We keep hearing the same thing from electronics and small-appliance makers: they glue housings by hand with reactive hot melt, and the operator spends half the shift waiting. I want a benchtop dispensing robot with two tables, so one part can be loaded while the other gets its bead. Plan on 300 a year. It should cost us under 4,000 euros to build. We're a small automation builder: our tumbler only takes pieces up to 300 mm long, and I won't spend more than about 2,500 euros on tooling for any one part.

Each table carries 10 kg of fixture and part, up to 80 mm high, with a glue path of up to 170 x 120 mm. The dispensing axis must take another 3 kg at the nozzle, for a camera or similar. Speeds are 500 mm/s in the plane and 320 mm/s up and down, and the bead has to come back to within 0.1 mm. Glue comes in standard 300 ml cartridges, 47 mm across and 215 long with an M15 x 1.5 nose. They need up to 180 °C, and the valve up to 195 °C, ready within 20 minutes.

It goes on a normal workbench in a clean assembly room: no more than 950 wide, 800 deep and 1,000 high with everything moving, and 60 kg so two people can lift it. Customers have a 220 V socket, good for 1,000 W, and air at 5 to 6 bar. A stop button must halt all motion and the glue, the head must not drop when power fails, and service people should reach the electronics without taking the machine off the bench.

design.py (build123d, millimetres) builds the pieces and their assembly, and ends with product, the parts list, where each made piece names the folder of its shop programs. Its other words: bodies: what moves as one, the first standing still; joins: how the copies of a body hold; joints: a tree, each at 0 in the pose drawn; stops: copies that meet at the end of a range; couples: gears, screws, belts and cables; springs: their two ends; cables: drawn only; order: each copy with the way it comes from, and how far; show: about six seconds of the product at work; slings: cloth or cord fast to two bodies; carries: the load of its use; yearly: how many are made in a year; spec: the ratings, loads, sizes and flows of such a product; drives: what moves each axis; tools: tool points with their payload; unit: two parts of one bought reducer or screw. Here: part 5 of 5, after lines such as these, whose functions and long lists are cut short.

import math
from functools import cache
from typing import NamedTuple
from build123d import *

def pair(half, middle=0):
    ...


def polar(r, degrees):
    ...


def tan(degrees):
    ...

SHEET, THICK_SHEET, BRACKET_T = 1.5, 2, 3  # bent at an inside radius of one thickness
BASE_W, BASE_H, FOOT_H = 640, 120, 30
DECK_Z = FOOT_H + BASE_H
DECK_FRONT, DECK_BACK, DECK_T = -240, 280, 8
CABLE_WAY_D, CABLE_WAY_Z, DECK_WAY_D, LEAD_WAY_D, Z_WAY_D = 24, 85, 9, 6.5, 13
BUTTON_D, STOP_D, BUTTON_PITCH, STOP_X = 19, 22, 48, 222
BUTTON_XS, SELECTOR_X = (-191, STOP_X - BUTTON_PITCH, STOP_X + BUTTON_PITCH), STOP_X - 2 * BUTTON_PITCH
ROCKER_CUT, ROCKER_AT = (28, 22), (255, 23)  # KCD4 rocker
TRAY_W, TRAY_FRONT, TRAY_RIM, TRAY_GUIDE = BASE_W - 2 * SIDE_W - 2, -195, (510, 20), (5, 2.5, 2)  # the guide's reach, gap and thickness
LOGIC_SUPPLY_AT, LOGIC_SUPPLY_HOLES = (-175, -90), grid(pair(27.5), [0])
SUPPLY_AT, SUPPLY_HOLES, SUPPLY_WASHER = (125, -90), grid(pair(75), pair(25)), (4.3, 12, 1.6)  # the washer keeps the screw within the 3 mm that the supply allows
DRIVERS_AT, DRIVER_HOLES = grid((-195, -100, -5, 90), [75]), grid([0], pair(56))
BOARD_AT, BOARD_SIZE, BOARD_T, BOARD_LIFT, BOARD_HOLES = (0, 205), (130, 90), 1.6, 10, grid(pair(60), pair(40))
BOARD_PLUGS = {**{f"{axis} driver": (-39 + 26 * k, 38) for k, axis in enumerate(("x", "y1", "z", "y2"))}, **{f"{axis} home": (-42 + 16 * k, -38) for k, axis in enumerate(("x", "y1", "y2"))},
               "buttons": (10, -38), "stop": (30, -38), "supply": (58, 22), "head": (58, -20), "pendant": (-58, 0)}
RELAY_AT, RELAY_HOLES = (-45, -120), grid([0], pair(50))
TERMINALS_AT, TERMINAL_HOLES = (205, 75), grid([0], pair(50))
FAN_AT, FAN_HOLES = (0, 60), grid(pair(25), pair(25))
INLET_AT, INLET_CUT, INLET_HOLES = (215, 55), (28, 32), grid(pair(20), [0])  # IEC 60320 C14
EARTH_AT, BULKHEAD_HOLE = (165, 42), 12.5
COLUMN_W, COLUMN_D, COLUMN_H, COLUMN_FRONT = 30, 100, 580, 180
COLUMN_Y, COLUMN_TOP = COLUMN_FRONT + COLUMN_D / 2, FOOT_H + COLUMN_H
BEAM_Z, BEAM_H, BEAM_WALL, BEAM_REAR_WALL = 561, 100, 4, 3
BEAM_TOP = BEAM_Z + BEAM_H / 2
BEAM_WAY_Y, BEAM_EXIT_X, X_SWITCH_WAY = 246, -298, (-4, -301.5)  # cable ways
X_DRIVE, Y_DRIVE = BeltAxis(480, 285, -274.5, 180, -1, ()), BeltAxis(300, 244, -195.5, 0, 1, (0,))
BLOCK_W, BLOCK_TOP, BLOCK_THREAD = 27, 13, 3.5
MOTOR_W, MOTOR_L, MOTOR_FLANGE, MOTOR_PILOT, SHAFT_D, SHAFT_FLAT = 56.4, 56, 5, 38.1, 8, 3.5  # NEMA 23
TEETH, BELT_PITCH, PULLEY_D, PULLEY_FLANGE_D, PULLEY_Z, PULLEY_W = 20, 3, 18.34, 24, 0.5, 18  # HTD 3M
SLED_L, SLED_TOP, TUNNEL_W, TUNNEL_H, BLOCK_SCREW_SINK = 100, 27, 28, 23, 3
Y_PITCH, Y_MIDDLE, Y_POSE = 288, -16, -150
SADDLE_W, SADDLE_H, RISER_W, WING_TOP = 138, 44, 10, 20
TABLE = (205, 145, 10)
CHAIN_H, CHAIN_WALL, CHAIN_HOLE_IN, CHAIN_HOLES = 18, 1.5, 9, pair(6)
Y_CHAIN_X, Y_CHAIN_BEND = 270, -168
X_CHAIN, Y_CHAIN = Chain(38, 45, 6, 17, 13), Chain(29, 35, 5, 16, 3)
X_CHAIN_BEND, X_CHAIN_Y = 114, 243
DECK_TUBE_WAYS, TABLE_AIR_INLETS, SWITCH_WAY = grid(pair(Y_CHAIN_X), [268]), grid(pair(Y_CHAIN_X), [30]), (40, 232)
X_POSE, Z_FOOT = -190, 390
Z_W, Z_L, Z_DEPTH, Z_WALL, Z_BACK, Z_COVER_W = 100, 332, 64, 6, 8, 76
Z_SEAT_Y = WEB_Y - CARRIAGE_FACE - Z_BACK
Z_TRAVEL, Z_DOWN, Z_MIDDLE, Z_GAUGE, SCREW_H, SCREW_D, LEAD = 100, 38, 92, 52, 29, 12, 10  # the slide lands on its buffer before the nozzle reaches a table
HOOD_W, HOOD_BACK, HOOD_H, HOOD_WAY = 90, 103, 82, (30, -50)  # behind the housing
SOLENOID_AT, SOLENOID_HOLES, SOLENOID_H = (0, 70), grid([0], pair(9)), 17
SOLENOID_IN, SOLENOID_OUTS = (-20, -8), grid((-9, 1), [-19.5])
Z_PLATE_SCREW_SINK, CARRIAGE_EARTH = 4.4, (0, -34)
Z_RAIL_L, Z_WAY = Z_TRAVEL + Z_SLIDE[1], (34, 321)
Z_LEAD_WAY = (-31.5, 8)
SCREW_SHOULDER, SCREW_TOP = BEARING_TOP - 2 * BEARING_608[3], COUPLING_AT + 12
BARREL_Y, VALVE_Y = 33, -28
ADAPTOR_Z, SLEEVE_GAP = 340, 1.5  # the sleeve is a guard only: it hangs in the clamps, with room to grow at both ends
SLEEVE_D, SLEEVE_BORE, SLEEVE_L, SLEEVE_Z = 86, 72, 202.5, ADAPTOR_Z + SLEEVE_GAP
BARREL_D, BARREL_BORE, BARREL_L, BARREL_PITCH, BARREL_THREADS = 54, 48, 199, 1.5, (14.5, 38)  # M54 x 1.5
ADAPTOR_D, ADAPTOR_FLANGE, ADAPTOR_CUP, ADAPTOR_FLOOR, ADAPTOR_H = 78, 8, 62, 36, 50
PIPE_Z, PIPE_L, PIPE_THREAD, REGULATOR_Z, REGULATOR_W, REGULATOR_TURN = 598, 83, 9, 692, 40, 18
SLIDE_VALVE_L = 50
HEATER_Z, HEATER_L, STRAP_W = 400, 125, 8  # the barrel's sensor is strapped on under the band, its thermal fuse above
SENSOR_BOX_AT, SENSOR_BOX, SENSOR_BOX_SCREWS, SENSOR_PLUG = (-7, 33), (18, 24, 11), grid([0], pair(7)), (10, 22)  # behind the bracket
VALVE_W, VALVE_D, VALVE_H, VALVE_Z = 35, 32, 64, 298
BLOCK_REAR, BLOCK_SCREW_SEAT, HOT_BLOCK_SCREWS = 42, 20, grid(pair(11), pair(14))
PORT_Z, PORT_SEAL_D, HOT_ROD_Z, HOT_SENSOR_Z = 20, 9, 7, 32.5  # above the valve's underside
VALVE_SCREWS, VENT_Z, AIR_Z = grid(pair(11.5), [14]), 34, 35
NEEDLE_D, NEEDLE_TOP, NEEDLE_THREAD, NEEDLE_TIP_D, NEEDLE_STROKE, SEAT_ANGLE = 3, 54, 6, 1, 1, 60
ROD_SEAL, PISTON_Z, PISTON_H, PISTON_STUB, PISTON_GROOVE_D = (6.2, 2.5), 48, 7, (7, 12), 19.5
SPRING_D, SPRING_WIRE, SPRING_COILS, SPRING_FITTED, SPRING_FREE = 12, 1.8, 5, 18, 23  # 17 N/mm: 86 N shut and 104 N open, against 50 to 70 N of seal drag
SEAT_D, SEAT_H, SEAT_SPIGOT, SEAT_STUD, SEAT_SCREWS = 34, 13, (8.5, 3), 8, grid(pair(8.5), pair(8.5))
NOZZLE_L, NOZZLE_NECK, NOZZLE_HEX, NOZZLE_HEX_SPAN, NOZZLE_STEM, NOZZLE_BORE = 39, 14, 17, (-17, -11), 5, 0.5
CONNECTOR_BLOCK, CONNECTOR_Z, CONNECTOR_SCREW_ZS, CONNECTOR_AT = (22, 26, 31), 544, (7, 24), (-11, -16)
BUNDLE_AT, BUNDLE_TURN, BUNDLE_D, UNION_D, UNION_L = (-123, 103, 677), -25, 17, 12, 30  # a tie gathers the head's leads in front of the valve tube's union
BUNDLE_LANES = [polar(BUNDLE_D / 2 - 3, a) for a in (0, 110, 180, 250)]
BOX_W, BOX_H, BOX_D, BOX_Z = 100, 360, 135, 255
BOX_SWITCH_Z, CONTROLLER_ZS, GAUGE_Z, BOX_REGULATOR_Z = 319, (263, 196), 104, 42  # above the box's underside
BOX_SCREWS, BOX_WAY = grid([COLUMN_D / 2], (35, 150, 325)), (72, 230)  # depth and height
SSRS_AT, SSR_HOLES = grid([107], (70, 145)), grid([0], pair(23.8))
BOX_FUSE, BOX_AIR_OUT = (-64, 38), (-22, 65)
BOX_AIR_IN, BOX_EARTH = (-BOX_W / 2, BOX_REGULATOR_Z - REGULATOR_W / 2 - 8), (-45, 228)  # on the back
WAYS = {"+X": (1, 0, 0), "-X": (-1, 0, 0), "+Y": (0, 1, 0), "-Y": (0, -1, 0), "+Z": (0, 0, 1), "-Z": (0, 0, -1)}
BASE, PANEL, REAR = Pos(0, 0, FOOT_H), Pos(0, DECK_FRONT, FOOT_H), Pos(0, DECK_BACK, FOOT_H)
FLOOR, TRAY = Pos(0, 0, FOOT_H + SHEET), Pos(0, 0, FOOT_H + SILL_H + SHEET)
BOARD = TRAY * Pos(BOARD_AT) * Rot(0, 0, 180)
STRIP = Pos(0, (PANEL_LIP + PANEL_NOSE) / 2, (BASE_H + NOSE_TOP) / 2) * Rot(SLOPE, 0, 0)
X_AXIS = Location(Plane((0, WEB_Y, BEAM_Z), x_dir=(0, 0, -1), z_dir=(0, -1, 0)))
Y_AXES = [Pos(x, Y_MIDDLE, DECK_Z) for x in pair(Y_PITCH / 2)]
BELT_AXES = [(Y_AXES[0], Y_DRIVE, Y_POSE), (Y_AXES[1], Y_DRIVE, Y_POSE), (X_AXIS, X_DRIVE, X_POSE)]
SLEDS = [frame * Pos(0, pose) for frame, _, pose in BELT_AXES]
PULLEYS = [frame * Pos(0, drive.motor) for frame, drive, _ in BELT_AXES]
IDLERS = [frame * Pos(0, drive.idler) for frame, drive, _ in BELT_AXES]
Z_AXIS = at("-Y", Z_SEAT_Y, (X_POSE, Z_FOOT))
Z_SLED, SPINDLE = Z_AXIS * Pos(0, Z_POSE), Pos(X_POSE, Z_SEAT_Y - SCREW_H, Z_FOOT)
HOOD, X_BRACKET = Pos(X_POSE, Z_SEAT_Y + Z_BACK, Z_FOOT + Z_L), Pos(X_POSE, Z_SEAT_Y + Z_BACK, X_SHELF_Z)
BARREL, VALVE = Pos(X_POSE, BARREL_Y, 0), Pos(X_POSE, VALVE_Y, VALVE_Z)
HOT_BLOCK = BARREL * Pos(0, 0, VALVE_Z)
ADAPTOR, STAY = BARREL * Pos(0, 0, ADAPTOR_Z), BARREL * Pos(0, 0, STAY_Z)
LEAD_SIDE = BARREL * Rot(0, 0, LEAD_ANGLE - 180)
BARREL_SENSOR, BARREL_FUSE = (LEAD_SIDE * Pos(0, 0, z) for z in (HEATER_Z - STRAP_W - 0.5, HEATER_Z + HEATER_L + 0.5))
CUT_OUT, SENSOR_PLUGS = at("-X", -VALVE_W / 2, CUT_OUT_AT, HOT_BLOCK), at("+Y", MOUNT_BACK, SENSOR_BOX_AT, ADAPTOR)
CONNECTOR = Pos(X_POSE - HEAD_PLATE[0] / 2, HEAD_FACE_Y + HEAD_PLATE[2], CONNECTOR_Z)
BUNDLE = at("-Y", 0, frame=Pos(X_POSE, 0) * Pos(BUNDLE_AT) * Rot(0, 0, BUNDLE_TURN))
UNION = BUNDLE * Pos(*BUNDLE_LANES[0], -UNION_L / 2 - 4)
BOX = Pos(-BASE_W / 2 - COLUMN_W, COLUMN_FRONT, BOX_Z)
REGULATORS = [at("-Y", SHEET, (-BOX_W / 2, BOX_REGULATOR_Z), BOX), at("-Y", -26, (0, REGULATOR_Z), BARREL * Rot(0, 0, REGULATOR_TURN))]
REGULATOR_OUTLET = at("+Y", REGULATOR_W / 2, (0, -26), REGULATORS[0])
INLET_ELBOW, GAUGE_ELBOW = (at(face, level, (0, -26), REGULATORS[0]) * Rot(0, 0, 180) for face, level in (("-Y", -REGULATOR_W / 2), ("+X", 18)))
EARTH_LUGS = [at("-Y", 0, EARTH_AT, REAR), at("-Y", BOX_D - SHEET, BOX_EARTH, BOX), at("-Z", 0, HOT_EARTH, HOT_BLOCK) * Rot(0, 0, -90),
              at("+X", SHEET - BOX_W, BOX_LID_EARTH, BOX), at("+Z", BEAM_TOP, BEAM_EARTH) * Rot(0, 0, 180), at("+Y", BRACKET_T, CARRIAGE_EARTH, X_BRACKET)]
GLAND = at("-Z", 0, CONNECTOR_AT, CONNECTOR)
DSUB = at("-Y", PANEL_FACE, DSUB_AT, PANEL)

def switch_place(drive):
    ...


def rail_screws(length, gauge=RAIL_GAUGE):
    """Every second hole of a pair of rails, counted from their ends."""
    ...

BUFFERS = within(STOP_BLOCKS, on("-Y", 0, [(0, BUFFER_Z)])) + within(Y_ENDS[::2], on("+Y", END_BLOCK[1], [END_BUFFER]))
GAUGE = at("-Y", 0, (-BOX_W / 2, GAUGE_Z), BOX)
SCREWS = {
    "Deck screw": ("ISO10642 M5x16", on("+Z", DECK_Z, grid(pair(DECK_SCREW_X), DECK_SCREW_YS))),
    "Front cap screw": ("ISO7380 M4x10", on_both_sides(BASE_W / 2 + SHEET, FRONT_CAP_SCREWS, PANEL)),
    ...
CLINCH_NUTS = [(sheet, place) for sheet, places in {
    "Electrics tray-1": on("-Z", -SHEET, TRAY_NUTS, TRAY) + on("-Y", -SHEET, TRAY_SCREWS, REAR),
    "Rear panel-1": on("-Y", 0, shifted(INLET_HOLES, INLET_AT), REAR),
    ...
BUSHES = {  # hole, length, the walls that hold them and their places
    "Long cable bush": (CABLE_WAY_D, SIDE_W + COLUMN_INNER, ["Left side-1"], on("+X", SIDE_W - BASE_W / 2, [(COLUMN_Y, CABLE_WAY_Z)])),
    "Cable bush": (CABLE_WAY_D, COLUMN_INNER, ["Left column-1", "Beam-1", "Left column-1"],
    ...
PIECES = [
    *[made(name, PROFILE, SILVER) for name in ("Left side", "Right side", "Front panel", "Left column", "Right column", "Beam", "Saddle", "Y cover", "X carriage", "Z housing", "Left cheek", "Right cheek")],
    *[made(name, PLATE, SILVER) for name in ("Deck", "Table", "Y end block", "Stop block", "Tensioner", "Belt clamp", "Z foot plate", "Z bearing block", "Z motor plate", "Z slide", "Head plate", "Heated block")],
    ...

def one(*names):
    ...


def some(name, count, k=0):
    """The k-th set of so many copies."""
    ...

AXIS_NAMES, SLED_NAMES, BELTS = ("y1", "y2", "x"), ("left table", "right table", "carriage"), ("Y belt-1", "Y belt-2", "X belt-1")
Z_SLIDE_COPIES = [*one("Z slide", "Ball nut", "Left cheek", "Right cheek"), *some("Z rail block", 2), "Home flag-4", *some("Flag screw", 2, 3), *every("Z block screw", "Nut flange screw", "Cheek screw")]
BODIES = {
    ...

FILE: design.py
    **{f"{axis} rotor": [f"Motor rotor-{k + 1}", f"Pulley-{k + 1}", f"Pulley set screw-{k + 1}"] for k, axis in enumerate(AXIS_NAMES)},
    **{f"{axis} idler": [f"Idler-{k + 1}", *some("Idler bearing outer", 2, k)] for k, axis in enumerate(AXIS_NAMES)},
}


def spot(frame, x=0, y=0, z=0):
    return tuple((frame * Pos(x, y, z)).position)


def pointing(place):
    return tuple(round(v, 6) + 0 for v in Plane(place).z_dir)


def spinner(name, carrier, place):
    return {"name": name, "type": "hinge", "on": carrier, "moves": name, "at": spot(place), "axis": pointing(place)}


# ---------------------------------------------------------------- Order of assembly
def put(way, travel, *copies):
    return {"put": list(copies), "from": WAYS.get(way, way), "travel": travel}


def fasten(name, count=None, k=0, **more):
    """One step for each direction in which these screws are driven."""
    standard, places = SCREWS[name]
    count, ways = count or len(places), {}
    for copy, place in zip(some(name, count, k), places[k * count:]):
        ways.setdefault(pointing(place), []).append(copy)
    return [put(way, float(standard.rpartition("x")[2]) + 2, *copies) | more for way, copies in ways.items()]


def clinch(sheet):
    """One step for each side from which nuts are pressed into this sheet."""
    ways = {}
    for k, (host, place) in enumerate(CLINCH_NUTS):
        if host == sheet:
            ways.setdefault(pointing(place), []).append(f"Clinch nut-{k + 1}")
    return [put(way, 6, *copies) for way, copies in ways.items()]


def group(name, first, *steps):
    return {"group": name, "steps": [{"put": first}, *steps]}


def bearing(name, n):
    return f"{name} bearing inner-{n}", f"{name} bearing outer-{n}"


def pushed(blocks, frame, by):
    """Rail blocks slid along their rails, off the screws under them."""
    return {"aside": {block: tuple(Plane(frame).y_dir * by) for block in blocks}} if by else {}


def with_buffer(k, block):
    return group(f"stop {k + 1}", [block], put(pointing(BUFFERS[k]), 10, f"Buffer-{k + 1}"))


def belt_axis_steps(k):
    axis, n = AXIS_NAMES[k], k + 1
    out, under, across, home = ("+Z", "-Z", "+X", "+Y") if k < 2 else ("-Y", "+Y", "-Z", "-X")
    letter, index, sled = ("Y", k, f"Saddle-{n}") if k < 2 else ("X", 0, "X carriage-1")
    frame, drive, pose = BELT_AXES[k]
    ends = [pushed(some(f"{letter} rail block", 4, index), frame, by) for by in pair(drive.travel / 2, -pose)]
    return [
        *[put(out, 40, f"{letter} rail-{2 * index + j + 1}", *some(f"{letter} rail block", 2, 2 * index + j)) for j in (0, 1)],
        *[step for j in (0, 1) for step in fasten(f"{letter} rail screw", len(rail_screws(drive.travel + SLED_L)) // 2, 2 * index + j, **ends[1 - j])],
        group(f"{axis} motor", [f"Motor stator-{n}", f"Motor rotor-{n}"], put(out, 30, f"Pulley-{n}"), *fasten("Pulley set screw", 1, k)),
        put(under, 100, f"@{axis} motor"), *fasten("Motor screw", 4, k),
        put(under, 30, f"Tensioner-{n}") if k < 2 else {"put": [f"Tensioner-{n}"], "path": [(0, 15, 0), (-110, 0, 0)]}, *fasten("Tensioner screw", 2, k, **ends[1]),
        group(f"{axis} idler", [f"Idler-{n}"], put(under, 10, *bearing("Idler", 2 * n - 1)), put(out, 20, f"Idler spacer-{n}"), put(out, 10, *bearing("Idler", 2 * n))),
        put(out, 40, f"@{axis} idler"), put(out, 20, f"Idler shim-{n}"), *fasten("Idler axle screw", 1, k),
        {"put": [BELTS[k]], "in_place": "wound"},  # an endless belt, looped over both wheels while the tensioner is slack
        put(out, 40, f"Home switch-{n}"), *fasten("Home switch screw", 2, k),
        *[step for j in range(k, k + len(drive.stops)) for step in (with_buffer(j, f"Stop block-{j + 1}"), put(out, 40, f"@stop {j + 1}"), *fasten("Stop block screw", 2, j))],
        # The clamp is shut on the belt in the open, then the sled is set down on it
        put(out, 40, f"Belt clamp-{n}"), {"put": [f"Clamp plate-{n}"], "path": [tuple(Vector(WAYS[across]) * 1.5), tuple(Vector(WAYS[out]) * 40)]}, *fasten("Clamp plate screw", 2, k),
        group(f"{axis} sled", [sled], put(home, 20, f"Home flag-{n}"), *fasten("Flag screw", 2, k)),
        put(out, 50, f"@{axis} sled"), *fasten("Block screw", 16, k), *fasten("Belt clamp screw", 2, k),
    ]


STRIP_OUT, STRIP_IN = pointing(STRIP), pointing(STRIP * Rot(180, 0, 0))
ORDER = [
    {"put": ["Deck-1"]}, put("+Z", 15, *some("Deck bush", 4), *some("Rail dowel", 4)), *belt_axis_steps(0), *belt_axis_steps(1),
    put("-Z", 30, "Left side-1", "Right side-1"), *fasten("Deck screw"),
    with_buffer(2, "Y end block-1"), put("+Z", 40, "@stop 3"), with_buffer(3, "Y end block-3"), put("+Z", 40, "@stop 4"),
    put("+Z", 40, "Y end block-2", "Y end block-4"), *fasten("End block screw"), put("-Y", 520, *some("Y guard", 4)), *fasten("Guard screw"),
    put("-Y", 20, "Y end plate-1", "Y end plate-3"), put("+Y", 20, "Y end plate-2", "Y end plate-4"), *fasten("End plate screw"),
    put("+Z", 40, *some("Y cover", 2)), *fasten("Y cover screw"),
    put("+Z", 30, *some("Table", 2)), *fasten("Table screw"),
    put("+Z", 100, *some("Y drag chain", 2)), *fasten("Chain anchor screw", 4),
    put("+Z", 60, *some("Y chain bracket", 2)), *fasten("Y bracket screw"), put("+Y", 20, *some("Y chain nut", 4)), *fasten("Y chain screw"),
    group("front", ["Front panel-1"], put(STRIP_OUT, 40, *some("Push button", 3), "Selector switch-1", "Stop collar-1"), put(STRIP_OUT, 70, "Emergency stop button-1"),
          put(STRIP_IN, 50, *some("Button nut", 4), "Stop nut-1"), put("-Y", 40, "Mains switch-1", "Mains rocker-1"), put("-Y", 30, "Pendant socket-1"), put("-Y", 20, *some("Jack post", 2))),
    put("-Y", 40, "@front"), put("-X", 20, "Front cap-1"), put("+X", 20, "Front cap-2"), *fasten("Front cap screw"),
    put("+Y", 100, *some("Slot nut", 2), *some("Slot nut", 2, 2)), put("+Y", 50, *some("Slot nut", 2, 1), *some("Slot nut", 2, 3)),
    put("-X", 20, *some("Column dowel", 2)), put("+X", 20, *some("Column dowel", 2, 1)),
    group("left column", ["Left column-1"], put("+X", 15, "Cable bush-1", "X buffer-1")), group("right column", ["Right column-1"], put("-X", 15, "X buffer-2")),
    group("bridge", ["Beam-1"], put("+Z", 15, "Cable bush-2", "Earth lug-5"), *fasten("Frame earth screw", 1), put("-Y", 40, "Lead bush-1"), *belt_axis_steps(2), put("+Y", 20, "Motor lid-1"), *fasten("Motor lid screw"),
          put("-X", 20, *some("Beam dowel", 2)), put("+X", 20, *some("Beam dowel", 2, 1))),
    put("-X", 20, "@left column"), *fasten("Column bolt", 4), put("+X", 40, "@bridge"), *fasten("Beam bolt", 4), put("+X", 40, "@right column"), *fasten("Column bolt", 4, 1), *fasten("Beam bolt", 4, 1),
    put("+Z", 20, *some("Column cap", 2)), put("-Z", 20, *some("Column cap", 2, 1)), *fasten("Column cap screw"), put("-Y", 30, "Beam cover-1"), *fasten("Beam cover screw"),
    put("-X", 10, *some("Hole plug", 4)), put("+X", 10, *some("Hole plug", 4, 1)), put("+X", 40, "Long cable bush-1"),
    group("z slide", ["Z slide-1"], put("+Z", 110, "Ball nut-1", "Ball screw-1"), *fasten("Nut flange screw"), put("+Z", 20, "Home flag-4"), *fasten("Flag screw", 2, 3),
          put("-X", 20, "Left cheek-1"), put("+X", 20, "Right cheek-1"), *fasten("Cheek screw")),
    group("fixed bearing", ["Z bearing block-1"], put("+Z", 20, *bearing("Screw", 2)), put("+Z", 20, *bearing("Screw", 3)), put("+Z", 10, "Bearing retainer-1"), *fasten("Retainer screw"), put("-Z", 10, "Z top buffer-1"),
          put("+Z", 25, "Long lead bush-1")),
    group("motor plate", ["Z motor plate-1"], put("-Z", 15, "Lead bush-2")),
    group("floating bearing", ["Z foot plate-1"], put("+Z", 20, *bearing("Screw", 1)), put("+Z", 10, "Z buffer-1")),
    group("chain bracket", ["X chain bracket-1"], put("-Z", 60, "Solenoid valve-1"), *fasten("Solenoid screw")),
    group("z unit", ["Z housing-1"], put("+Y", 15, *some("Housing bush", 2)), put("-Y", 70, "Z rail-1", "Z rail block-1"), put("-Y", 70, "Z rail-2", "Z rail block-2"),
          *fasten("Z rail screw", 4, 1, **pushed(some("Z rail block", 2), Z_AXIS, -Z_DOWN)), *fasten("Z rail screw", 4, **pushed(some("Z rail block", 2), Z_AXIS, Z_TRAVEL - Z_DOWN)),
          put("-Y", 70, "Home switch-4"), *fasten("Home switch screw", 2, 3), put("-Y", 70, "@z slide"), *fasten("Z block screw"),
          put("+Z", 170, "@fixed bearing"), put("+Y", 20, *some("Z plate dowel", 2, 1)), *fasten("Z plate screw", 2, 1),
          put("-Z", 30, "@floating bearing"), put("+Y", 20, *some("Z plate dowel", 2)), *fasten("Z plate screw", 2),
          put("+Z", 130, "Bearing lock nut-1"), put("+Z", 120, "Coupling-1"), put("+Z", 100, "@motor plate"), put("+Y", 20, *some("Z plate dowel", 2, 2)), *fasten("Z plate screw", 2, 2),
          put("+Z", 110, "Z motor stator-1", "Z motor rotor-1", "Z brake-1"), *fasten("Motor screw", 4, 3), *fasten("Coupling set screw"),
          put("+Y", 20, "@chain bracket"), *fasten("X bracket screw"), put("+Y", 15, "Earth lug-6"), *fasten("Frame earth screw", 1, 1)),
    put("-Y", 120, "@z unit"), *fasten("Z housing screw", **pushed(Z_SLIDE_COPIES, Z_AXIS, -Z_DOWN / 2)),
    put("+Y", 70, "X drag chain-1"), *fasten("Chain anchor screw", 2, 2), *fasten("X chain screw"),
    group("hood", ["Z hood-1"], *clinch("Z hood-1")), put("+Z", 90, "@hood"), *fasten("Hood screw"), put("-X", 20, "Grommet-1"), put("-Y", 30, "Z cover-1"), *fasten("Z cover screw"),
    put("-Y", 20, "Head plate-1"), *fasten("Head plate screw"), put("-Y", 20, *some("Clamp saddle", 2)), *fasten("Clamp saddle screw"),
    group("hot end bracket", ["Hot end bracket-1"], put("+Y", 15, "Sensor plug-1"), *fasten("Sensor plug screw")), put("-Y", 30, "@hot end bracket"), *fasten("Hot end bracket screw"),
    group("plunger", ["Piston-1"], put("-Z", 10, "Needle-1"), put("+Z", 15, "Piston seal-1")),
    group("nozzle", ["Nozzle-1"], put("+Z", 15, "Nozzle seal-1")),
    group("gland", ["Seal carrier-1"], put("-Z", 10, "Rod seal-1"), put("+Z", 10, "Rod seal-2")),
    group("valve", ["Valve body-1"], put("+Z", 45, "Port seal-4"), put("+Z", 45, "@gland"), put("-Z", 10, "Seat seal-1"), put("-Z", 10, "Valve seat-1"), *fasten("Seat screw"), put("-Z", 15, "@nozzle"),
          put("+Z", 70, "@plunger"), put("+Z", 20, "Valve spring-1"), put("+Z", 20, "Valve cover-1"), *fasten("Valve cover screw"),
          put("+Z", 10, "Stroke lock nut-1"), *fasten("Stroke screw"), put("-X", 10, "Air elbow-1")),
    group("top ring", ["Top ring-1"], put("+Z", 15, "Head dowel-3")),
    group("hot end", ["Outlet adaptor-1"], put("-Z", 15, *some("Head dowel", 2)), put("+Z", 40, "Nose seal-1", "Barrel seal-1"), put("+Z", 30, "Barrel-1"), *fasten("Barrel set screw", 1),
          put("+Z", 200, "Barrel sensor-1"), put("+Z", 200, "Band heater-1"), *fasten("Band heater screw"), put("+Z", 60, "Thermal fuse-1"),
          put("+Z", 240, "Insulating sleeve-1"), put("+Z", 40, "@top ring"), *fasten("Barrel set screw", 1, 1),
          put("-Z", 15, "Port seal-3"), put("-Z", 15, "Heat break-1"), put("-Z", 15, "Port seal-1"), put("-Z", 20, "Heated block-1"), *fasten("Heated block screw"),
          put("+Y", 70, *one("Cartridge heater", "Temperature sensor")), put("-X", 10, "Thermal cut-out-1"),
          put("+Y", 70, "Glue filter-1"), put("-Z", 10, "Earth lug-3"), *fasten("Head earth screw"),
          put("-Y", 10, "Port seal-2"), put("-Y", 20, "@valve"), *fasten("Valve screw")),
    put("-Y", 80, "@hot end"), *fasten("Adaptor screw"), put("+Z", 40, "Barrel stay-1"), *fasten("Stay screw"),
    put("-Y", 60, "Clamp strap-2"), {"put": ["Clamp strap-1"], "path": [(0, -7, 0), (0, 0, 15), (0, -70, 0)]}, *fasten("Clamp strap screw"),
    group("connector", ["Connector block-1"], put("+Z", 15, "Barrel plug-1"), put("-Z", 10, "Earth tag-1"), put("-Z", 15, "Lead gland-1")), put("-X", 20, "@connector"), *fasten("Connector block screw"),
    put("+Z", 240, "Cartridge-1", "Glue-1", "Cartridge piston-1"),
    group("cap", ["Barrel cap-1"], put("-Z", 25, "Cap seal-1"), put("+Z", 20, "Cap grip-1"), *fasten("Grip screw"), put("+Z", 60, "Air pipe-1"), put("+Z", 20, "Regulator-2", "Regulator knob-2"),
          put(pointing(REGULATORS[1]), 40, "Regulator ring-2"), put(pointing(REGULATORS[1] * Rot(0, 90, 0)), 15, "Barrel gauge-1"), put("+Z", 20, "Slide valve-1", "Slide valve sleeve-1"), put("+Z", 20, "Air fitting-1")),
    put("+Z", 180, "@cap"),
    put("-X", 30, "Tube union-1"), {"put": ["Cable tie-1"], "in_place": "tied"},
    group("box", ["Control box-1"], *clinch("Control box-1"), *fasten("Earth stud", 1, 1), put("-Y", 15, "Earth lug-2"), put("-Y", 15, "Earth nut-2")),
    put("-X", 20, "@box"), *fasten("Box screw"), put("-X", 110, "Cable bush-3"), put("-X", 110, *some("Solid state relay", 2)), *fasten("Relay screw"),
    put("+Z", 30, "Bulkhead fitting-1", "Fuse holder-1"), put("+Y", 30, "Bulkhead fitting-2"), put("-Z", 26, "Bulkhead nut-1", "Bulkhead nut-5"), put("-Y", 20, "Bulkhead nut-2"),
    group("regulator", ["Regulator-1", "Regulator knob-1"], put("-Z", 15, "Inlet elbow-1"), put("+Z", 15, "Air fitting-2"), put("+X", 15, "Gauge elbow-1")),
    {"put": ["@regulator"], "path": [(0, 38, 0), (-90, 0, 0)]}, put("-Y", 40, "Regulator ring-1"),
    put("-Y", 40, *one("Panel gauge", "Gauge dial", "Gauge pointer")), *fasten("Gauge screw"), put("-Y", 40, "Heat switch-1", "Heat rocker-1"),
    *[put("-Y", 90, f"Temperature controller-{k + 1}", f"Controller keys-{k + 1}", *some("Controller display", 2, k)) for k in (0, 1)],
    group("lid", ["Box lid-1"], *clinch("Box lid-1"), *fasten("Earth stud", 1, 2), put("+X", 15, "Earth lug-4"), put("+X", 15, "Earth nut-3")), put("-X", 30, "@lid"), *fasten("Box lid screw"),
    put("-Z", 20, "Floor-1"), *fasten("Floor screw"), *[put("-Z", 20, f"Foot-{n}", f"Foot pad-{n}") for n in (1, 2, 3, 4)],
    group("rear", ["Rear panel-1"], *clinch("Rear panel-1"), put("+Y", 30, *some("Table air inlet", 2)), put("-Y", 20, *some("Bulkhead nut", 2, 1)),
          put("-Y", 20, "Fan-1"), *fasten("Fan screw"), put("+Y", 50, "Mains inlet-1"), *fasten("Inlet screw"), *fasten("Earth stud", 1), put("-Y", 15, "Earth lug-1"), put("-Y", 15, "Earth nut-1")),
    group("tray", ["Electrics tray-1"], *clinch("Electrics tray-1"), put("+Z", 20, *one("Power supply", "Logic supply", "Stop relay", "Terminal block"), *some("Stepper driver", 4), *some("Board spacer", 4)),
          put("-Z", 10, *some("Supply washer", 4)), *fasten("Supply screw"), *fasten("Logic supply screw"), *fasten("Tray screw"),
          put("+Z", 30, "Controller board-1"), *fasten("Board screw"), put("+Y", 60, "@rear"), *fasten("Drawer screw")),
    put("+Y", DECK_BACK - TRAY_FRONT + 10, "@tray"), *fasten("Rear panel screw"),
    put("-Y", 20, "Pendant hook-1"), *fasten("Hook screw"), {"put": one("Pendant", "Pendant screen", "Pendant keypad"), "path": [(0, 0, 12), (0, -30, 0)]}, put("-Y", 20, "Pendant plug-1"),
]


# ---------------------------------------------------------------- Cables and air tubes
def fixed(*points):
    return [("frame", Vector(p)) for p in points]


def riding(body, frame, *points):
    return [(body, Vector(spot(frame, *p))) for p in points]


def cable(d, finish, way, radius=None):
    """A cable along straight legs; each corner is rounded by 3.5 diameters (by radius where it moves), or as far as its legs allow."""
    points = [p for _, p in way]
    legs = [b - a for a, b in zip(points, points[1:])]
    wanted = [0, *[(radius if radius and body != "frame" else 3.5 * d) * tan(a.get_angle(b) / 2) for (body, _), a, b in zip(way[1:], legs, legs[1:])], 0]
    share = [min(1, 0.98 * leg.length / (a + b + 1e-9)) for leg, a, b in zip(legs, wanted, wanted[1:])]
    through = [(way[0][0], points[0], legs[0])]
    for k, (body, p) in enumerate(way[1:-1]):
        back = wanted[k + 1] * min(share[k:k + 2])
        through += [(body, p - legs[k].normalized() * back, legs[k])] + [(body, p + legs[k + 1].normalized() * back, legs[k + 1])] * (back > 0.1)
    through.append((way[-1][0], points[-1], legs[-1]))
    return {"d": d, "finish": finish, "through": [[body, tuple(p), tuple(heading.normalized())] for body, p, heading in through]}


DARK, LEAD_GREY, AIR, ORANGE, EARTH = "black rubber", "#6c6a74 plastic", "#e6ebee plastic", "#f0903c plastic", "#58a830 plastic"
NEUTRAL, HEATPROOF = "#2a62c8 plastic", "black silicone"
HOT_LIVE, HOT_NEUTRAL, HOT_EARTH_CORE = "#3a2a22 silicone", "#22345c silicone", "#3c6428 silicone"  # glass-braided cores for 250 C
DUCT_X, DUCT_Y, HEAD = -BASE_W / 2 - 14, COLUMN_FRONT + BOX_WAY[0], Pos(X_POSE, 0)


def at_driver(k, y):
    """Down onto a driver's plug: y < 0 its signals, y > 0 its supply and motor."""
    return riding("frame", TRAY * Pos(DRIVERS_AT[k]), (33, y, 58), (33, y, 22))


def at_board(plug):
    return riding("frame", BOARD, (*BOARD_PLUGS[plug], 50), (*BOARD_PLUGS[plug], BOARD_LIFT + BOARD_T))


def at_terminal(k):
    return riding("frame", TRAY * Pos(TERMINALS_AT), (0, 11 * k - 38.5, 50), (0, 11 * k - 38.5, 11))


def at_supply(k):
    return riding("frame", TRAY * Pos(SUPPLY_AT), (100, 9.5 * k, 55), (100, 9.5 * k, 18))


def at_logic_supply(k):
    return riding("frame", TRAY * Pos(LOGIC_SUPPLY_AT), (42, 9.5 * k, 55), (42, 9.5 * k, 18))


def at_relay(x, y):
    return riding("frame", TRAY * Pos(RELAY_AT), (x, y, 60), (x, y, 36))


def at_strip(x, length):
    return riding("frame", PANEL * STRIP, (x, 0, -length), (x, 0, -length - 22))


def at_heat_switch(x, depth):
    """Back from an outgoing tab: x = -44 live, -56 neutral."""
    return riding("frame", BOX, (x, 27, BOX_SWITCH_Z - 5), (x, depth, BOX_SWITCH_Z - 5))


def up_the_column(u, v, y):
    """From the base through the left side member into the column; u, v: its place in the hole."""
    return fixed((-235, 165, CABLE_WAY_Z + v), (-245, COLUMN_Y + u, CABLE_WAY_Z + v), (DUCT_X, COLUMN_Y + u, CABLE_WAY_Z + v), (DUCT_X, y, 200))

def into_the_beam(u, v):
    return fixed((DUCT_X, BEAM_WAY_Y + u, BEAM_Z + v))


def through_the_chain(lane, entry=True):
    low, reach, y = BEAM_TOP + CHAIN_H / 2, X_CHAIN.radius, X_CHAIN_Y + lane
    bend = [(X_CHAIN_BEND + u, y, low + reach + v) for u, v in (polar(reach / math.cos(math.pi / 12), a) for a in range(-75, 76, 30))]
    rise = [(BEAM_EXIT_X, X_CHAIN_Y + lane / 2, BEAM_Z), (BEAM_EXIT_X, X_CHAIN_Y + lane / 2, low)] * entry
    return fixed(*rise, (X_CHAIN_BEND - X_CHAIN.fixed_holes, y, low), *bend) + riding("carriage", X_BRACKET, (4, y - Z_SEAT_Y - Z_BACK, CHAIN_H / 2))


def out_of_the_hood(lane, u, v):
    y, z = HOOD_WAY[0] + u, HOOD_WAY[1] + v
    return riding("carriage", HOOD, (-30, X_CHAIN_Y + lane - Z_SEAT_Y - Z_BACK, -12), (-22, y, z), (-70, y, z))


def at_solenoid(*points):
    return riding("carriage", X_BRACKET * Pos(SOLENOID_AT), *[(*p, -BRACKET_T - SOLENOID_H / 2) for p in points])


def from_solenoid(port, u):
    """From the through port (0) or the switched port (1) out of the hood."""
    (x, y), way = SOLENOID_OUTS[port], (HOOD_WAY[0] + u, HOOD_WAY[1] + 4)
    return at_solenoid((x, y), (x, y - 22 + u / 2)) + riding("carriage", HOOD, (-42, *way), (-70, *way))


def through_the_tie(lane):
    return riding("head", BUNDLE, *[(*BUNDLE_LANES[lane], z) for z in (-UNION_L, 0, UNION_L / 2)])


def out_of_the_box(u, v):
    return fixed((-392, DUCT_Y + u, BOX_Z + BOX_WAY[1] + v), (DUCT_X, DUCT_Y + u, BOX_Z + BOX_WAY[1] + v))


def table_air(k):
    """A spare line for a fixture: from its own inlet on the rear panel, up through the deck and along a table's chain."""
    (x, y), reach, low = DECK_TUBE_WAYS[k], Y_CHAIN.radius, DECK_Z + CHAIN_H / 2
    bend = [(x, Y_CHAIN_BEND - u, low + reach + v) for u, v in (polar(reach / math.cos(math.pi / 12), a) for a in range(-75, 76, 30))]
    inlet = riding("frame", REAR, (x, SHEET - 16, TABLE_AIR_INLETS[k][1]), (x, -32, TABLE_AIR_INLETS[k][1]), (x, -32, 70))
    rise = [(x, y, low)] if k == 0 else [(x, y, 234), (x, y - 33, 234), (x, y - 33, low)]
    return inlet + fixed((x, y, 122), *rise, *bend) + riding(SLED_NAMES[k], Location(), (x, Y_CHAIN_BEND + Y_CHAIN.moving_holes + 28, low + 2 * reach))


def up_the_barrel(y, z, r):
    """In through the sleeve's slot and up the gap inside it, to radius r at height z; y: its place across the slot."""
    gap, low = (ADAPTOR_CUP + SLEEVE_BORE) / 4, ADAPTOR_Z + 16
    return riding("head", LEAD_SIDE, (-56, y, low), (-gap, y, low), (-gap, y, z - 10), (-r, y, z))


def at_sensor_plug(y, reach):
    end = math.copysign(SENSOR_BOX[0] / 2 + SENSOR_PLUG[1], reach)
    return riding("head", SENSOR_PLUGS, (end + reach, y, SENSOR_BOX[2] / 2), (end, y, SENSOR_BOX[2] / 2))


HEATER_LEAD = (out_of_the_box(6, -3) + into_the_beam(0, 0) + through_the_chain(0) + out_of_the_hood(0, -5, -4)
               + through_the_tie(3) + riding("head", HEAD, (-185, 75, 630), (-115, 70, 618), (-66, 76, 645)) + riding("head", CONNECTOR, (*CONNECTOR_AT, CONNECTOR_BLOCK[2] + 35)))
HEATER_TAIL = riding("head", CONNECTOR, (*CONNECTOR_AT, CONNECTOR_BLOCK[2] - 8), (*CONNECTOR_AT, -30)) + riding("head", BARREL, (-58, 43, 488), (-58, 43, 404), (-48, 42, 386))
SENSOR_LEAD = (out_of_the_box(3, 6) + into_the_beam(4, 5) + through_the_chain(6) + out_of_the_hood(6, 5, -4)
               + through_the_tie(2) + riding("head", HEAD, (-133, 85, 590), (-68, 90, 510), (-59, 90, 440)) + at_sensor_plug(0, -21))
AT_BOX_STUD = riding("frame", EARTH_LUGS[1], (10, 0, 0.8), (10, 0, 25))
BESIDE_THE_BLOCK = riding("head", HOT_BLOCK, (-40, 42, 70), (-38, 42, 34))
AT_VALVE_HEATER = riding("head", HOT_BLOCK, (-20, 62, HOT_ROD_Z), (0, 62, HOT_ROD_Z), (0, BLOCK_REAR + 5, HOT_ROD_Z))
CABLES = [
    # Mains and earth
    cable(6, DARK, riding("frame", REAR, (INLET_AT[0], SHEET - 45, INLET_AT[1]), (INLET_AT[0], -90, INLET_AT[1])) + riding("frame", PANEL, (248, 380, 45), (248, 90, 45), (ROCKER_AT[0] - 6, 20, 28), (ROCKER_AT[0] - 6, -23, 28))),
    cable(6, DARK, riding("frame", PANEL, (ROCKER_AT[0] + 6, -23, 18), (ROCKER_AT[0] + 6, 30, 20), (255, 210, 52)) + at_terminal(0)),
    cable(3, DARK, at_terminal(1)[::-1] + at_relay(27, 36)), cable(3, DARK, at_relay(27, -36)[::-1] + at_supply(4)),
    cable(3, NEUTRAL, at_terminal(3)[::-1] + at_supply(3)), cable(3, EARTH, at_terminal(7)[::-1] + at_supply(2)),
    cable(6, DARK, at_terminal(2)[::-1] + at_logic_supply(2)),
    cable(2.5, EARTH, AT_BOX_STUD + riding("frame", BOX, (-60, 108, 150), (-75, 118, 200)) + riding("frame", EARTH_LUGS[3], (13, 0, 0.8))),
    cable(2.5, EARTH, AT_BOX_STUD + out_of_the_box(-3, 7) + into_the_beam(8, -2) + fixed((BEAM_EXIT_X - 5, X_CHAIN_Y + 4, BEAM_Z), (BEAM_EXIT_X - 5, X_CHAIN_Y + 4, BEAM_TOP + 12))
          + riding("frame", EARTH_LUGS[4], (36, 0, 5), (14, 0, 0.8))),
    cable(2.5, EARTH, riding("frame", EARTH_LUGS[4], (10, 0, 0.8), (42, 0, 14), (42, 30, 16)) + through_the_chain(-4.5, entry=False)
          + riding("carriage", X_BRACKET, (-22, 60, 9), (-22, 30, 6), (-22, 26, CARRIAGE_EARTH[1])) + riding("carriage", EARTH_LUGS[5], (12, 0, 18), (12, 0, 0.8))),
    cable(3, EARTH, riding("frame", REAR, (INLET_AT[0] - 8, SHEET - 45, INLET_AT[1] - 8), (INLET_AT[0] - 8, -62, INLET_AT[1] - 8), (EARTH_AT[0] + 13, -62, EARTH_AT[1]), (EARTH_AT[0] + 13, -0.8, EARTH_AT[1]))),
    cable(3, EARTH, riding("frame", REAR, (EARTH_AT[0] + 9, -0.8, EARTH_AT[1]), (EARTH_AT[0] + 9, -90, EARTH_AT[1])) + at_terminal(7)),
    cable(6, DARK, at_terminal(6)[::-1] + fixed((190, 150, 115), (-150, 150, 115)) + up_the_column(0, 0, 240) + out_of_the_box(-6, -4)[::-1] + riding("frame", BOX, (-60, 95, 245), (-64, 95, 300), (*BOX_FUSE, 300), (*BOX_FUSE, BOX_H - 26))),
    cable(3, DARK, riding("frame", BOX, (BOX_FUSE[0] + 4.5, BOX_FUSE[1], BOX_H - 20), (-35, BOX_FUSE[1] + 5, BOX_H - 20), (-30, 70, 330), (-44, 55, BOX_SWITCH_Z + 5), (-44, 27, BOX_SWITCH_Z + 5))),
    cable(3, NEUTRAL, at_terminal(5)[::-1] + fixed((185, 143, 115), (-150, 143, 115)) + up_the_column(-4, -7, 232) + out_of_the_box(-8, 0)[::-1]
          + riding("frame", BOX, (-66, 92, 248), (-70, 92, 306), (-56, 52, BOX_SWITCH_Z + 5), (-56, 27, BOX_SWITCH_Z + 5))),
    cable(3, EARTH, at_terminal(7)[::-1] + fixed((185, 157, 115), (-150, 157, 115)) + up_the_column(0, -7, 248) + out_of_the_box(0, -7)[1:]
          + riding("frame", BOX, (BOX_EARTH[0] + 13, BOX_WAY[0], BOX_WAY[1] - 7)) + riding("frame", EARTH_LUGS[1], (13, 0, 0.8))),
    *[cable(3, colour, at_heat_switch(x, y) + riding("frame", BOX, (x, y, z + 12), (x, 78, z + 12))) for x, colour in ((-44, DARK), (-56, NEUTRAL)) for y, z in zip((100, 115), CONTROLLER_ZS)],
    *[cable(3, DARK, at_heat_switch(-44, y + 14) + riding("frame", BOX, (-44, y + 14, z + 22), (-SHEET - 25, y + 14, z + 22))) for y, z in SSRS_AT],
    # 24 V, stop circuit and 45 V
    cable(3, DARK, at_logic_supply(-2)[::-1] + at_relay(-27, 36)),
    cable(3, DARK, at_logic_supply(-2)[::-1] + at_board("supply")),
    cable(3, DARK, at_logic_supply(-1)[::-1] + riding("frame", REAR, (FAN_AT[0] + 28, -150, 68), (FAN_AT[0] + 28, -60, FAN_AT[1] - 18), (FAN_AT[0] + 28, -15, FAN_AT[1] - 18))),
    cable(4, DARK, at_strip(STOP_X, 45) + at_relay(9, -36)),
    cable(3, LEAD_GREY, at_strip(BUTTON_XS[1], 30) + at_relay(-9, -36)),
    cable(3, DARK, at_relay(-9, 36)[::-1] + at_board("stop")),
    cable(3, LEAD_GREY, at_relay(9, 36)[::-1] + at_board("buttons")),
    *[cable(4, DARK, at_supply(k - 4)[::-1] + at_driver(k, 12)) for k in range(4)],
    # Signals
    *[cable(3, LEAD_GREY, at_board(f"{axis} driver")[::-1] + at_driver(k, -28)) for k, axis in enumerate(("x", "y1", "z", "y2"))],
    *[cable(3, LEAD_GREY, at_strip(x, 30) + at_board("buttons")) for x in (*BUTTON_XS[::2], SELECTOR_X)],
    *[cable(4, LEAD_GREY, riding("frame", BOX, (x, 78, z - 12), (x, y + 14, z - 12), (x, y + 14, height - 22), (-SHEET - 25, y + 14, height - 22))) for x, z, (y, height) in zip((-66, -52), CONTROLLER_ZS, SSRS_AT)],
    cable(4, LEAD_GREY, riding("frame", DSUB, (0, 0, -12), (0, 0, -45)) + fixed((-250, -215, 92)) + at_board("pendant")),
    cable(6, ORANGE, riding("frame", DSUB, (0, 0, 52), (0, 0, 75)) + fixed((-262, -365, 3), (-230, -200, 3), (300, 150, 3), (357, 215, 3), (357, 255, 60), (357, 250, 250), (365, 200, 250), (365, COLUMN_FRONT - THICK_SHEET, 250))),
    *[cable(3, LEAD_GREY, riding("frame", Y_AXES[k], (SWITCH_WAY[0], spot(switch_place(Y_DRIVE))[1] + 3.5, 11), (*SWITCH_WAY, 11), (*SWITCH_WAY, -72)) + at_board(f"y{k + 1} home")) for k in (0, 1)],
    cable(3, LEAD_GREY, at_board("x home")[::-1] + fixed((-90, 165, 81)) + up_the_column(-7, 4, 205) + into_the_beam(-8, 0) + riding("frame", X_AXIS, (*X_SWITCH_WAY, -28), (*X_SWITCH_WAY, 11), (13, X_SWITCH_WAY[1], 11))),
    # Motors, brake and valve
    *[cable(5, DARK, at_driver(n, 35)[::-1] + riding("frame", PULLEYS[k], (0, -70, -55), (0, -MOTOR_W / 2 - 5, -55))) for k, n in enumerate((1, 3))],
    cable(5, DARK, at_driver(0, 35)[::-1] + up_the_column(7, 4, 255) + into_the_beam(2, -5) + fixed((-270, BEAM_WAY_Y, BEAM_Z - 15)) + riding("frame", PULLEYS[2], (0, -80, -55), (0, -MOTOR_W / 2 - 5, -55))),
    cable(5, DARK, at_driver(2, 35)[::-1] + up_the_column(7, -4, 262) + into_the_beam(-6, 0) + through_the_chain(-13.5)
          + riding("carriage", HOOD, (-16, 58, -10), (-14, 20, -9), (Z_WAY[0], 24, -11), (Z_WAY[0], -20, -11), (38, -37, -30), (MOTOR_W / 2 + 4, -37, -42))),
    cable(4, DARK, at_board("head")[::-1] + fixed((-100, 172, 81)) + up_the_column(-7, -4, 215) + into_the_beam(-3, 5) + through_the_chain(-8.5) + riding("carriage", HOOD, (-Z_WAY[0], 64, -11), (-Z_WAY[0] - 2, -30, -11), (-26, -37, -20))),
    cable(3, DARK, riding("carriage", SPINDLE, (-26, 0, 305), (-34, Z_LEAD_WAY[1], 295), (*Z_LEAD_WAY, 260), (*Z_LEAD_WAY, 183), (Z_LEAD_WAY[0] + 1, SCREW_H - 15, 176))),
    cable(3, DARK, riding("carriage", X_BRACKET, (4, 64, 5), (-12, 64, 5), (-12, 40, 5), (22, 30, 5), (25, SOLENOID_AT[1] - 25, -13), (25, SOLENOID_AT[1] - 11, -13))),
    # Heaters: one grey lead to the plug, and from there only heat-proof cores
    cable(5.5, LEAD_GREY, riding("frame", BOX, (-SHEET - 25, 93, 167), (-48, 93, 167), (-48, 100, 225)) + HEATER_LEAD),
    *[cable(1.6, colour, start + HEATER_LEAD, 3.5 * 5.5)  # its other cores
      for colour, start in ((DARK, riding("frame", BOX, (-SHEET - 25, 93, 92), (-58, 93, 92), (-58, 100, 230))), (NEUTRAL, at_heat_switch(-56, 106) + riding("frame", BOX, (-56, 106, 232))), (EARTH, AT_BOX_STUD))],
    cable(7, HEATPROOF, HEATER_TAIL),
    cable(2, HOT_LIVE, HEATER_TAIL + up_the_barrel(-5, HEATER_Z + HEATER_L + 4, BARREL_D / 2 + 4)),
    cable(2, HOT_LIVE, riding("head", BARREL_FUSE, (-BARREL_D / 2 - 4, 5, 4), (-BARREL_D / 2 - 6, 5, -6), (-BARREL_D / 2 - 3, 4, -18))),
    *[cable(2, colour, HEATER_TAIL + up_the_barrel(y, HEATER_Z + 10, BARREL_D / 2 + 3)) for colour, y in ((HOT_NEUTRAL, -2.7), (HOT_EARTH_CORE, 2.7))],
    cable(2, HOT_LIVE, HEATER_TAIL + BESIDE_THE_BLOCK + riding("head", CUT_OUT, (32, 0, 7), (7, 0, 7))),
    cable(2, HOT_LIVE, riding("head", CUT_OUT, (-7, 0, 7), (-23, 0, 7), (-23, 15, 4), (30, 15, 4)) + AT_VALVE_HEATER),
    cable(2, HOT_NEUTRAL, HEATER_TAIL + BESIDE_THE_BLOCK + AT_VALVE_HEATER),
    cable(2, HOT_EARTH_CORE, HEATER_TAIL + BESIDE_THE_BLOCK + riding("head", EARTH_LUGS[2], (30, -12, 0.4), (28, 0, 0.4), (16, 0, 0.4))),
    cable(2, HOT_EARTH_CORE, HEATER_TAIL[:1] + riding("head", GLAND, (0, 0, 22), (0, -14, 22), (0, -14, 0.5))),
    # Their sensors: a lead of their own, apart from the mains
    cable(5, LEAD_GREY, riding("frame", BOX, (-35, 78, CONTROLLER_ZS[0]), (-35, 112, CONTROLLER_ZS[0]), (-60, 112, BOX_WAY[1] + 6)) + SENSOR_LEAD),
    cable(2.5, LEAD_GREY, riding("frame", BOX, (-35, 78, CONTROLLER_ZS[1]), (-35, 104, CONTROLLER_ZS[1]), (-56, 104, BOX_WAY[1] + 6)) + SENSOR_LEAD, 3.5 * 5),  # its second pair
    cable(2.5, HEATPROOF, at_sensor_plug(-SENSOR_BOX[1] / 4, 12)[::-1] + riding("head", HOT_BLOCK, (34, 58, 42), (0, 58, HOT_SENSOR_Z), (0, BLOCK_REAR + 5, HOT_SENSOR_Z))),
    cable(2.5, HEATPROOF, at_sensor_plug(SENSOR_BOX[1] / 4, 9)[::-1] + riding("head", ADAPTOR, (31, 55, 9), (-46, 55, 12)) + up_the_barrel(0, HEATER_Z - 2, BARREL_D / 2 + 4)),
    # Air
    cable(6, AIR, riding("frame", BOX, (BOX_AIR_IN[0], BOX_D - 16, BOX_AIR_IN[1])) + riding("frame", INLET_ELBOW, (0, 11, 8))),
    cable(6, AIR, riding("frame", REGULATOR_OUTLET, (0, 0, 12), (0, 0, 24)) + riding("frame", BOX, (-85, 60, 118), (-85, 60, 300), (*BOX_AIR_OUT, 318), (*BOX_AIR_OUT, BOX_H - 16))),
    cable(6, AIR, riding("frame", GAUGE_ELBOW, (0, 11, 8), (0, 40, 8)) + riding("frame", GAUGE, (0, 0, -67), (0, 0, -32))),
    cable(6, AIR, riding("frame", BOX, (*BOX_AIR_OUT, BOX_H + 5), (*BOX_AIR_OUT, BOX_H + 30), (18, 72, BOX_H + 28)) + fixed((-298, X_CHAIN_Y + 13, BEAM_TOP + CHAIN_H / 2)) + through_the_chain(13, entry=False)
          + riding("carriage", X_BRACKET, (-39, 84, 9)) + at_solenoid((-39, SOLENOID_IN[1]), SOLENOID_IN)),
    cable(6, AIR, from_solenoid(0, 4)
          + through_the_tie(1) + riding("head", HEAD, (-126, 60, 772), (-62, 36, 824), (0, BARREL_Y, 803), (0, BARREL_Y, REGULATOR_Z + REGULATOR_W / 2 + SLIDE_VALVE_L + 10)), 55),
    cable(6, AIR, from_solenoid(1, -4) + riding("head", UNION, (0, 0, -UNION_L), (0, 0, -UNION_L / 2), (0, 0, -1)), 55),
    cable(6, AIR, riding("head", UNION, (0, 0, 1), (0, 0, UNION_L / 2)) + through_the_tie(0)[1:]  # PTFE, as it ends on the hot valve
          + riding("head", HEAD, (-118, 50, 610), (-48, -20, 460)) + riding("head", VALVE, (-VALVE_W / 2 - 8, 0, 95), (-VALVE_W / 2 - 8, 0, AIR_Z + 9)), 55),
    cable(4, AIR, table_air(0) + riding("left table", SLEDS[0], (-70, 150, 95), (20, 170, 92), (45, 90, 90), (-70, 70, 88), (-20, 130, 76), (55, 70, 74), (-5, -10, 62), (-85, -20, 57)), 25),
    cable(4, AIR, table_air(1)),
]

NOZZLE_TIP_AT = spot(VALVE, z=-SEAT_H - NOZZLE_L)
UNDER_NOZZLE = VALVE_Y - Y_MIDDLE - Y_POSE


def bead(table, x):
    """Lays a closed bead of 160 x 80, from 5 above one table, and brings it back to the operator."""
    left, right = pair(80, x - X_POSE)
    near, far = pair(40, UNDER_NOZZLE)
    moves = [({"x": left, table: near, "z": 30}, 0.9), ({"z": 1 - Z_DOWN}, 0.4), ({"needle": NEEDLE_STROKE}, 0.1), ({"x": right}, 0.5), ({table: far}, 0.3), ({"x": left}, 0.5), ({table: near}, 0.3),
             ({"needle": 0}, 0.1), ({"z": 30}, 0.4), ({table: 0}, 0.4)]
    return [{"move": move, "seconds": seconds} for move, seconds in moves]


product = {
    "name": "Benchtop hot melt glue dispensing robot with two tables",
    "yearly": 300,
    "pieces": {name: entry for entries in PIECES for name, entry in entries.items()},
    "bodies": BODIES,
    "joins": [
        *[[f"Idler bearing outer-{n + 1}", f"Idler-{n // 2 + 1}", "press"] for n in range(6)],
        *[[dowel, "Beam-1", "press"] for dowel in some("Beam dowel", 4)], *[[dowel, "Deck-1", "press"] for dowel in some("Rail dowel", 4)],
        *[[dowel, side, "press"] for k, side in enumerate(one("Left side", "Right side")) for dowel in some("Column dowel", 2, k)],
        *[[dowel, plate, "press"] for k, plate in enumerate(one("Z foot plate", "Z bearing block", "Z motor plate")) for dowel in some("Z plate dowel", 2, k)],
        *[[dowel, host, "press"] for dowel, host in zip(some("Head dowel", 3), one("Outlet adaptor", "Outlet adaptor", "Top ring"))],
        ["Screw bearing outer-1", "Z foot plate-1", "press"],
        ["Screw bearing inner-1", "Ball screw-1", "press"],  # a push fit that turns with the screw and lets it grow in length
        ["Rod seal-1", "Seal carrier-1", "press"], ["Rod seal-2", "Seal carrier-1", "press"], *[[band, "Barrel-1", "clamp"] for band in one("Band heater", "Barrel sensor", "Thermal fuse")],
        *[[f"Clamp {half}-{n}", "Insulating sleeve-1", "clamp"] for half in ("saddle", "strap") for n in (1, 2)],
        *[[f"Regulator knob-{n}", f"Regulator-{n}", "press"] for n in (1, 2)], ["Gauge dial-1", "Panel gauge-1", "press"], ["Gauge pointer-1", "Panel gauge-1", "press"],
        *[[bush, wall, "press"] for name, (_, _, walls, _) in BUSHES.items() for bush, wall in zip(some(name, len(walls)), walls)],
        *[[plug, post, "press"] for k, post in enumerate(one("Left column", "Right column")) for plug in some("Hole plug", 4, k)],
        *[[f"Clinch nut-{k + 1}", sheet, "press"] for k, (sheet, _) in enumerate(CLINCH_NUTS)],
        ["Mains switch-1", "Front panel-1", "snap"], ["Heat switch-1", "Control box-1", "snap"], ["Grommet-1", "Z hood-1", "snap"],
        *[[controller, "Control box-1", "snap"] for controller in some("Temperature controller", 2)], ["Pendant-1", "Pendant hook-1", "rests"],
    ],
    "joints": [
        *[{"name": axis, "type": "slide", "on": "frame", "moves": body, "at": spot(sled, z=BLOCK_TOP), "axis": tuple(Plane(sled).y_dir), "range": pair(drive.travel / 2, -pose)}
          for axis, body, sled, (_, drive, pose) in zip(AXIS_NAMES, SLED_NAMES, SLEDS, BELT_AXES)],
        {"name": "z", "type": "slide", "on": "carriage", "moves": "head", "at": spot(Z_SLED, z=BLOCK_TOP), "axis": (0, 0, 1), "range": (-Z_DOWN, Z_TRAVEL - Z_DOWN)},
        {"name": "needle", "type": "slide", "on": "head", "moves": "needle", "at": spot(VALVE, z=PISTON_Z), "axis": (0, 0, 1), "range": (0, NEEDLE_STROKE)},
        *[spinner(f"{axis} rotor", "frame", place) for axis, place in zip(AXIS_NAMES, PULLEYS)],
        *[spinner(f"{axis} idler", "frame", place) for axis, place in zip(AXIS_NAMES, IDLERS)],
        spinner("z rotor", "carriage", SPINDLE * Pos(0, 0, SCREW_SHOULDER)),
    ],
    "stops": [{"joint": "needle", "at": 0, "between": ["Needle-1", "Valve seat-1"]}, {"joint": "needle", "at": NEEDLE_STROKE, "between": ["Piston-1", "Stroke screw-1"]}],
    "couples": [
        *[{"follows": f"{axis} rotor", "drive": axis, "ratio": 360 / (TEETH * BELT_PITCH), "between": [f"Pulley-{k + 1}", f"Belt clamp-{k + 1}"], "belt": BELTS[k]} for k, axis in enumerate(AXIS_NAMES)],
        *[{"follows": f"{axis} idler", "drive": f"{axis} rotor", "between": [f"Idler-{k + 1}", f"Pulley-{k + 1}"], "belt": BELTS[k]} for k, axis in enumerate(AXIS_NAMES)],
        {"follows": "z rotor", "drive": "z", "ratio": -360 / LEAD, "between": ["Ball screw-1", "Ball nut-1"], "unit": True},
    ],
    # Thrusts: 0.7 N m running and 1.2 N m holding on a 9.55 mm pitch radius; 0.3 N m running (on 45 V up to 410 mm/s) and 0.9 N m holding on a 10 mm lead at 90 %;
    "drives": [
        *[{"joint": axis, "by": [f"Motor stator-{k + 1}", f"Motor rotor-{k + 1}"], "rated": 70, "peak": 120, "speed": 500} for k, axis in enumerate(AXIS_NAMES)],
        {"joint": "z", "by": ["Z motor stator-1", "Z motor rotor-1"], "rated": 170, "peak": 500, "speed": 320, "brake": True},
        {"joint": "needle", "by": ["Valve body-1", "Piston-1"], "rated": 140, "peak": 180, "speed": 50},
    ],
    "tools": [{"on": "Nozzle-1", "at": NOZZLE_TIP_AT, "payload_kg": 3}, *[{"on": f"Table-{k + 1}", "at": spot(SLEDS[k], z=SADDLE_H + TABLE[2]), "payload_kg": 10} for k in (0, 1)]],
    "springs": [{"copy": "Valve spring-1", "from": ["head", spot(VALVE, z=PISTON_Z + PISTON_H + SPRING_FITTED)], "to": ["needle", spot(VALVE, z=PISTON_Z + PISTON_H)]}],
    "slings": [["Y drag chain-1", "frame", "left table"], ["Y drag chain-2", "frame", "right table"], ["X drag chain-1", "frame", "carriage"]],
    # Supply rails
    #   220 V, 4 A: fused inlet > mains switch > terminal block > logic supply, > stop relay > power supply, and > box fuse > heat switch > controllers and relays.
    #   Earth: inlet > rear stud > terminal block > both supplies and the tray, and > box stud > box lid, > beam > Z housing with its chain bracket, and > the plug's shell > gland, band heater and heated block.
    #     Paint and anodising are kept off under the lugs, the hot end's bracket and the screws of rear panel, floor, columns and hood.
    #   45 V, 7.3 A: power supply > four drivers, a pair of 1 mm2 each, which bears the 10 A at which the supply shuts down.
    #   24 V, 1.5 A: logic supply > controller board (1 A: logic, pendant, home switches, brake, valve), stop relay and fan; it shuts down at 2.3 A, under the 3 A of their leads and plugs.
    #     No lead fits a board socket of another pin-out: the supply's is a JST VH, the pendant's a JST PH (2 A, behind the board's 1.1 A fuse), the others JST XH with a pin count for each job.
    #   5 V and 3.3 V: regulators on the board.
    # Stop: each NC contact of the button opens one channel of the stop relay. At once one output cuts brake and valve, and the NC contact has the board brake the motors.
    #   0.2 s later one delayed output cuts the power supply's mains; the other, on the board, blocks the step pulses.
    #   The relay closes again only on the reset button (the second push button), and not at all if a contact has welded.
    # Loads
    #   Y1, Y2, X and Z motors (3 A): drivers 2, 4, 1 and 3, four cores of 0.75 mm2; X and Z through the left column, Z on through the X chain.
    #   Z brake (0.3 A) and solenoid valve (0.13 A): board outputs, in the head's signal cable with the Z home switch.
    #   Y1, Y2 and X home switches, start buttons, selector and the stop relay's NC contact: board inputs, a cable each. Pendant: RS-232 on the front socket.
    #   Band heater (1.4 A, behind the thermal fuse) and cartridge heater (0.9 A, behind the cut-out): relays 2 and 1, one lead of four 0.5 mm2 cores (two lives, neutral, earth) to the barrel plug.
    #   Both Pt100: their controllers, one screened lead of two pairs to the sensor plug.
    #   Leads from the tray to the frame are plugged and have 450 of slack, so that the drawer comes out with the machine standing; the loops are left off
    # Air, 5 bar: rear of the box > regulator and gauge > solenoid valve > under the needle's piston; and by the valve's through port > slide valve > barrel regulator > cartridge.
    "cables": CABLES,
    "order": ORDER,
    "show": [*bead("y1", -Y_PITCH / 2), *bead("y2", Y_PITCH / 2), {"move": {"x": 0, "y1": 280, "y2": 280}, "seconds": 0.9}, {"move": {"y1": 0, "y2": 0, "z": 0}, "seconds": 0.9}],
    "carries": [{"on": [table], "newtons": 100} for table in some("Table", 2)],
    "spec": {
        "grams": 48000,
        "work": [{"drive": "z", "by": "motor", "out": "z", "travel": Z_TRAVEL, "rated": 170}],
        "volts": 220, "watts": 890, "hot": {"Band heater-1": 180, "Cartridge heater-1": 195},
        "flows": [{"of": "hot melt glue", "bar": 6, "in": spot(ADAPTOR, z=10), "out": spot(VALVE, z=-SEAT_H - NOZZLE_L + 10), "open": {"needle": NEEDLE_STROKE}, "shut": {"needle": 0}}],
    },
}
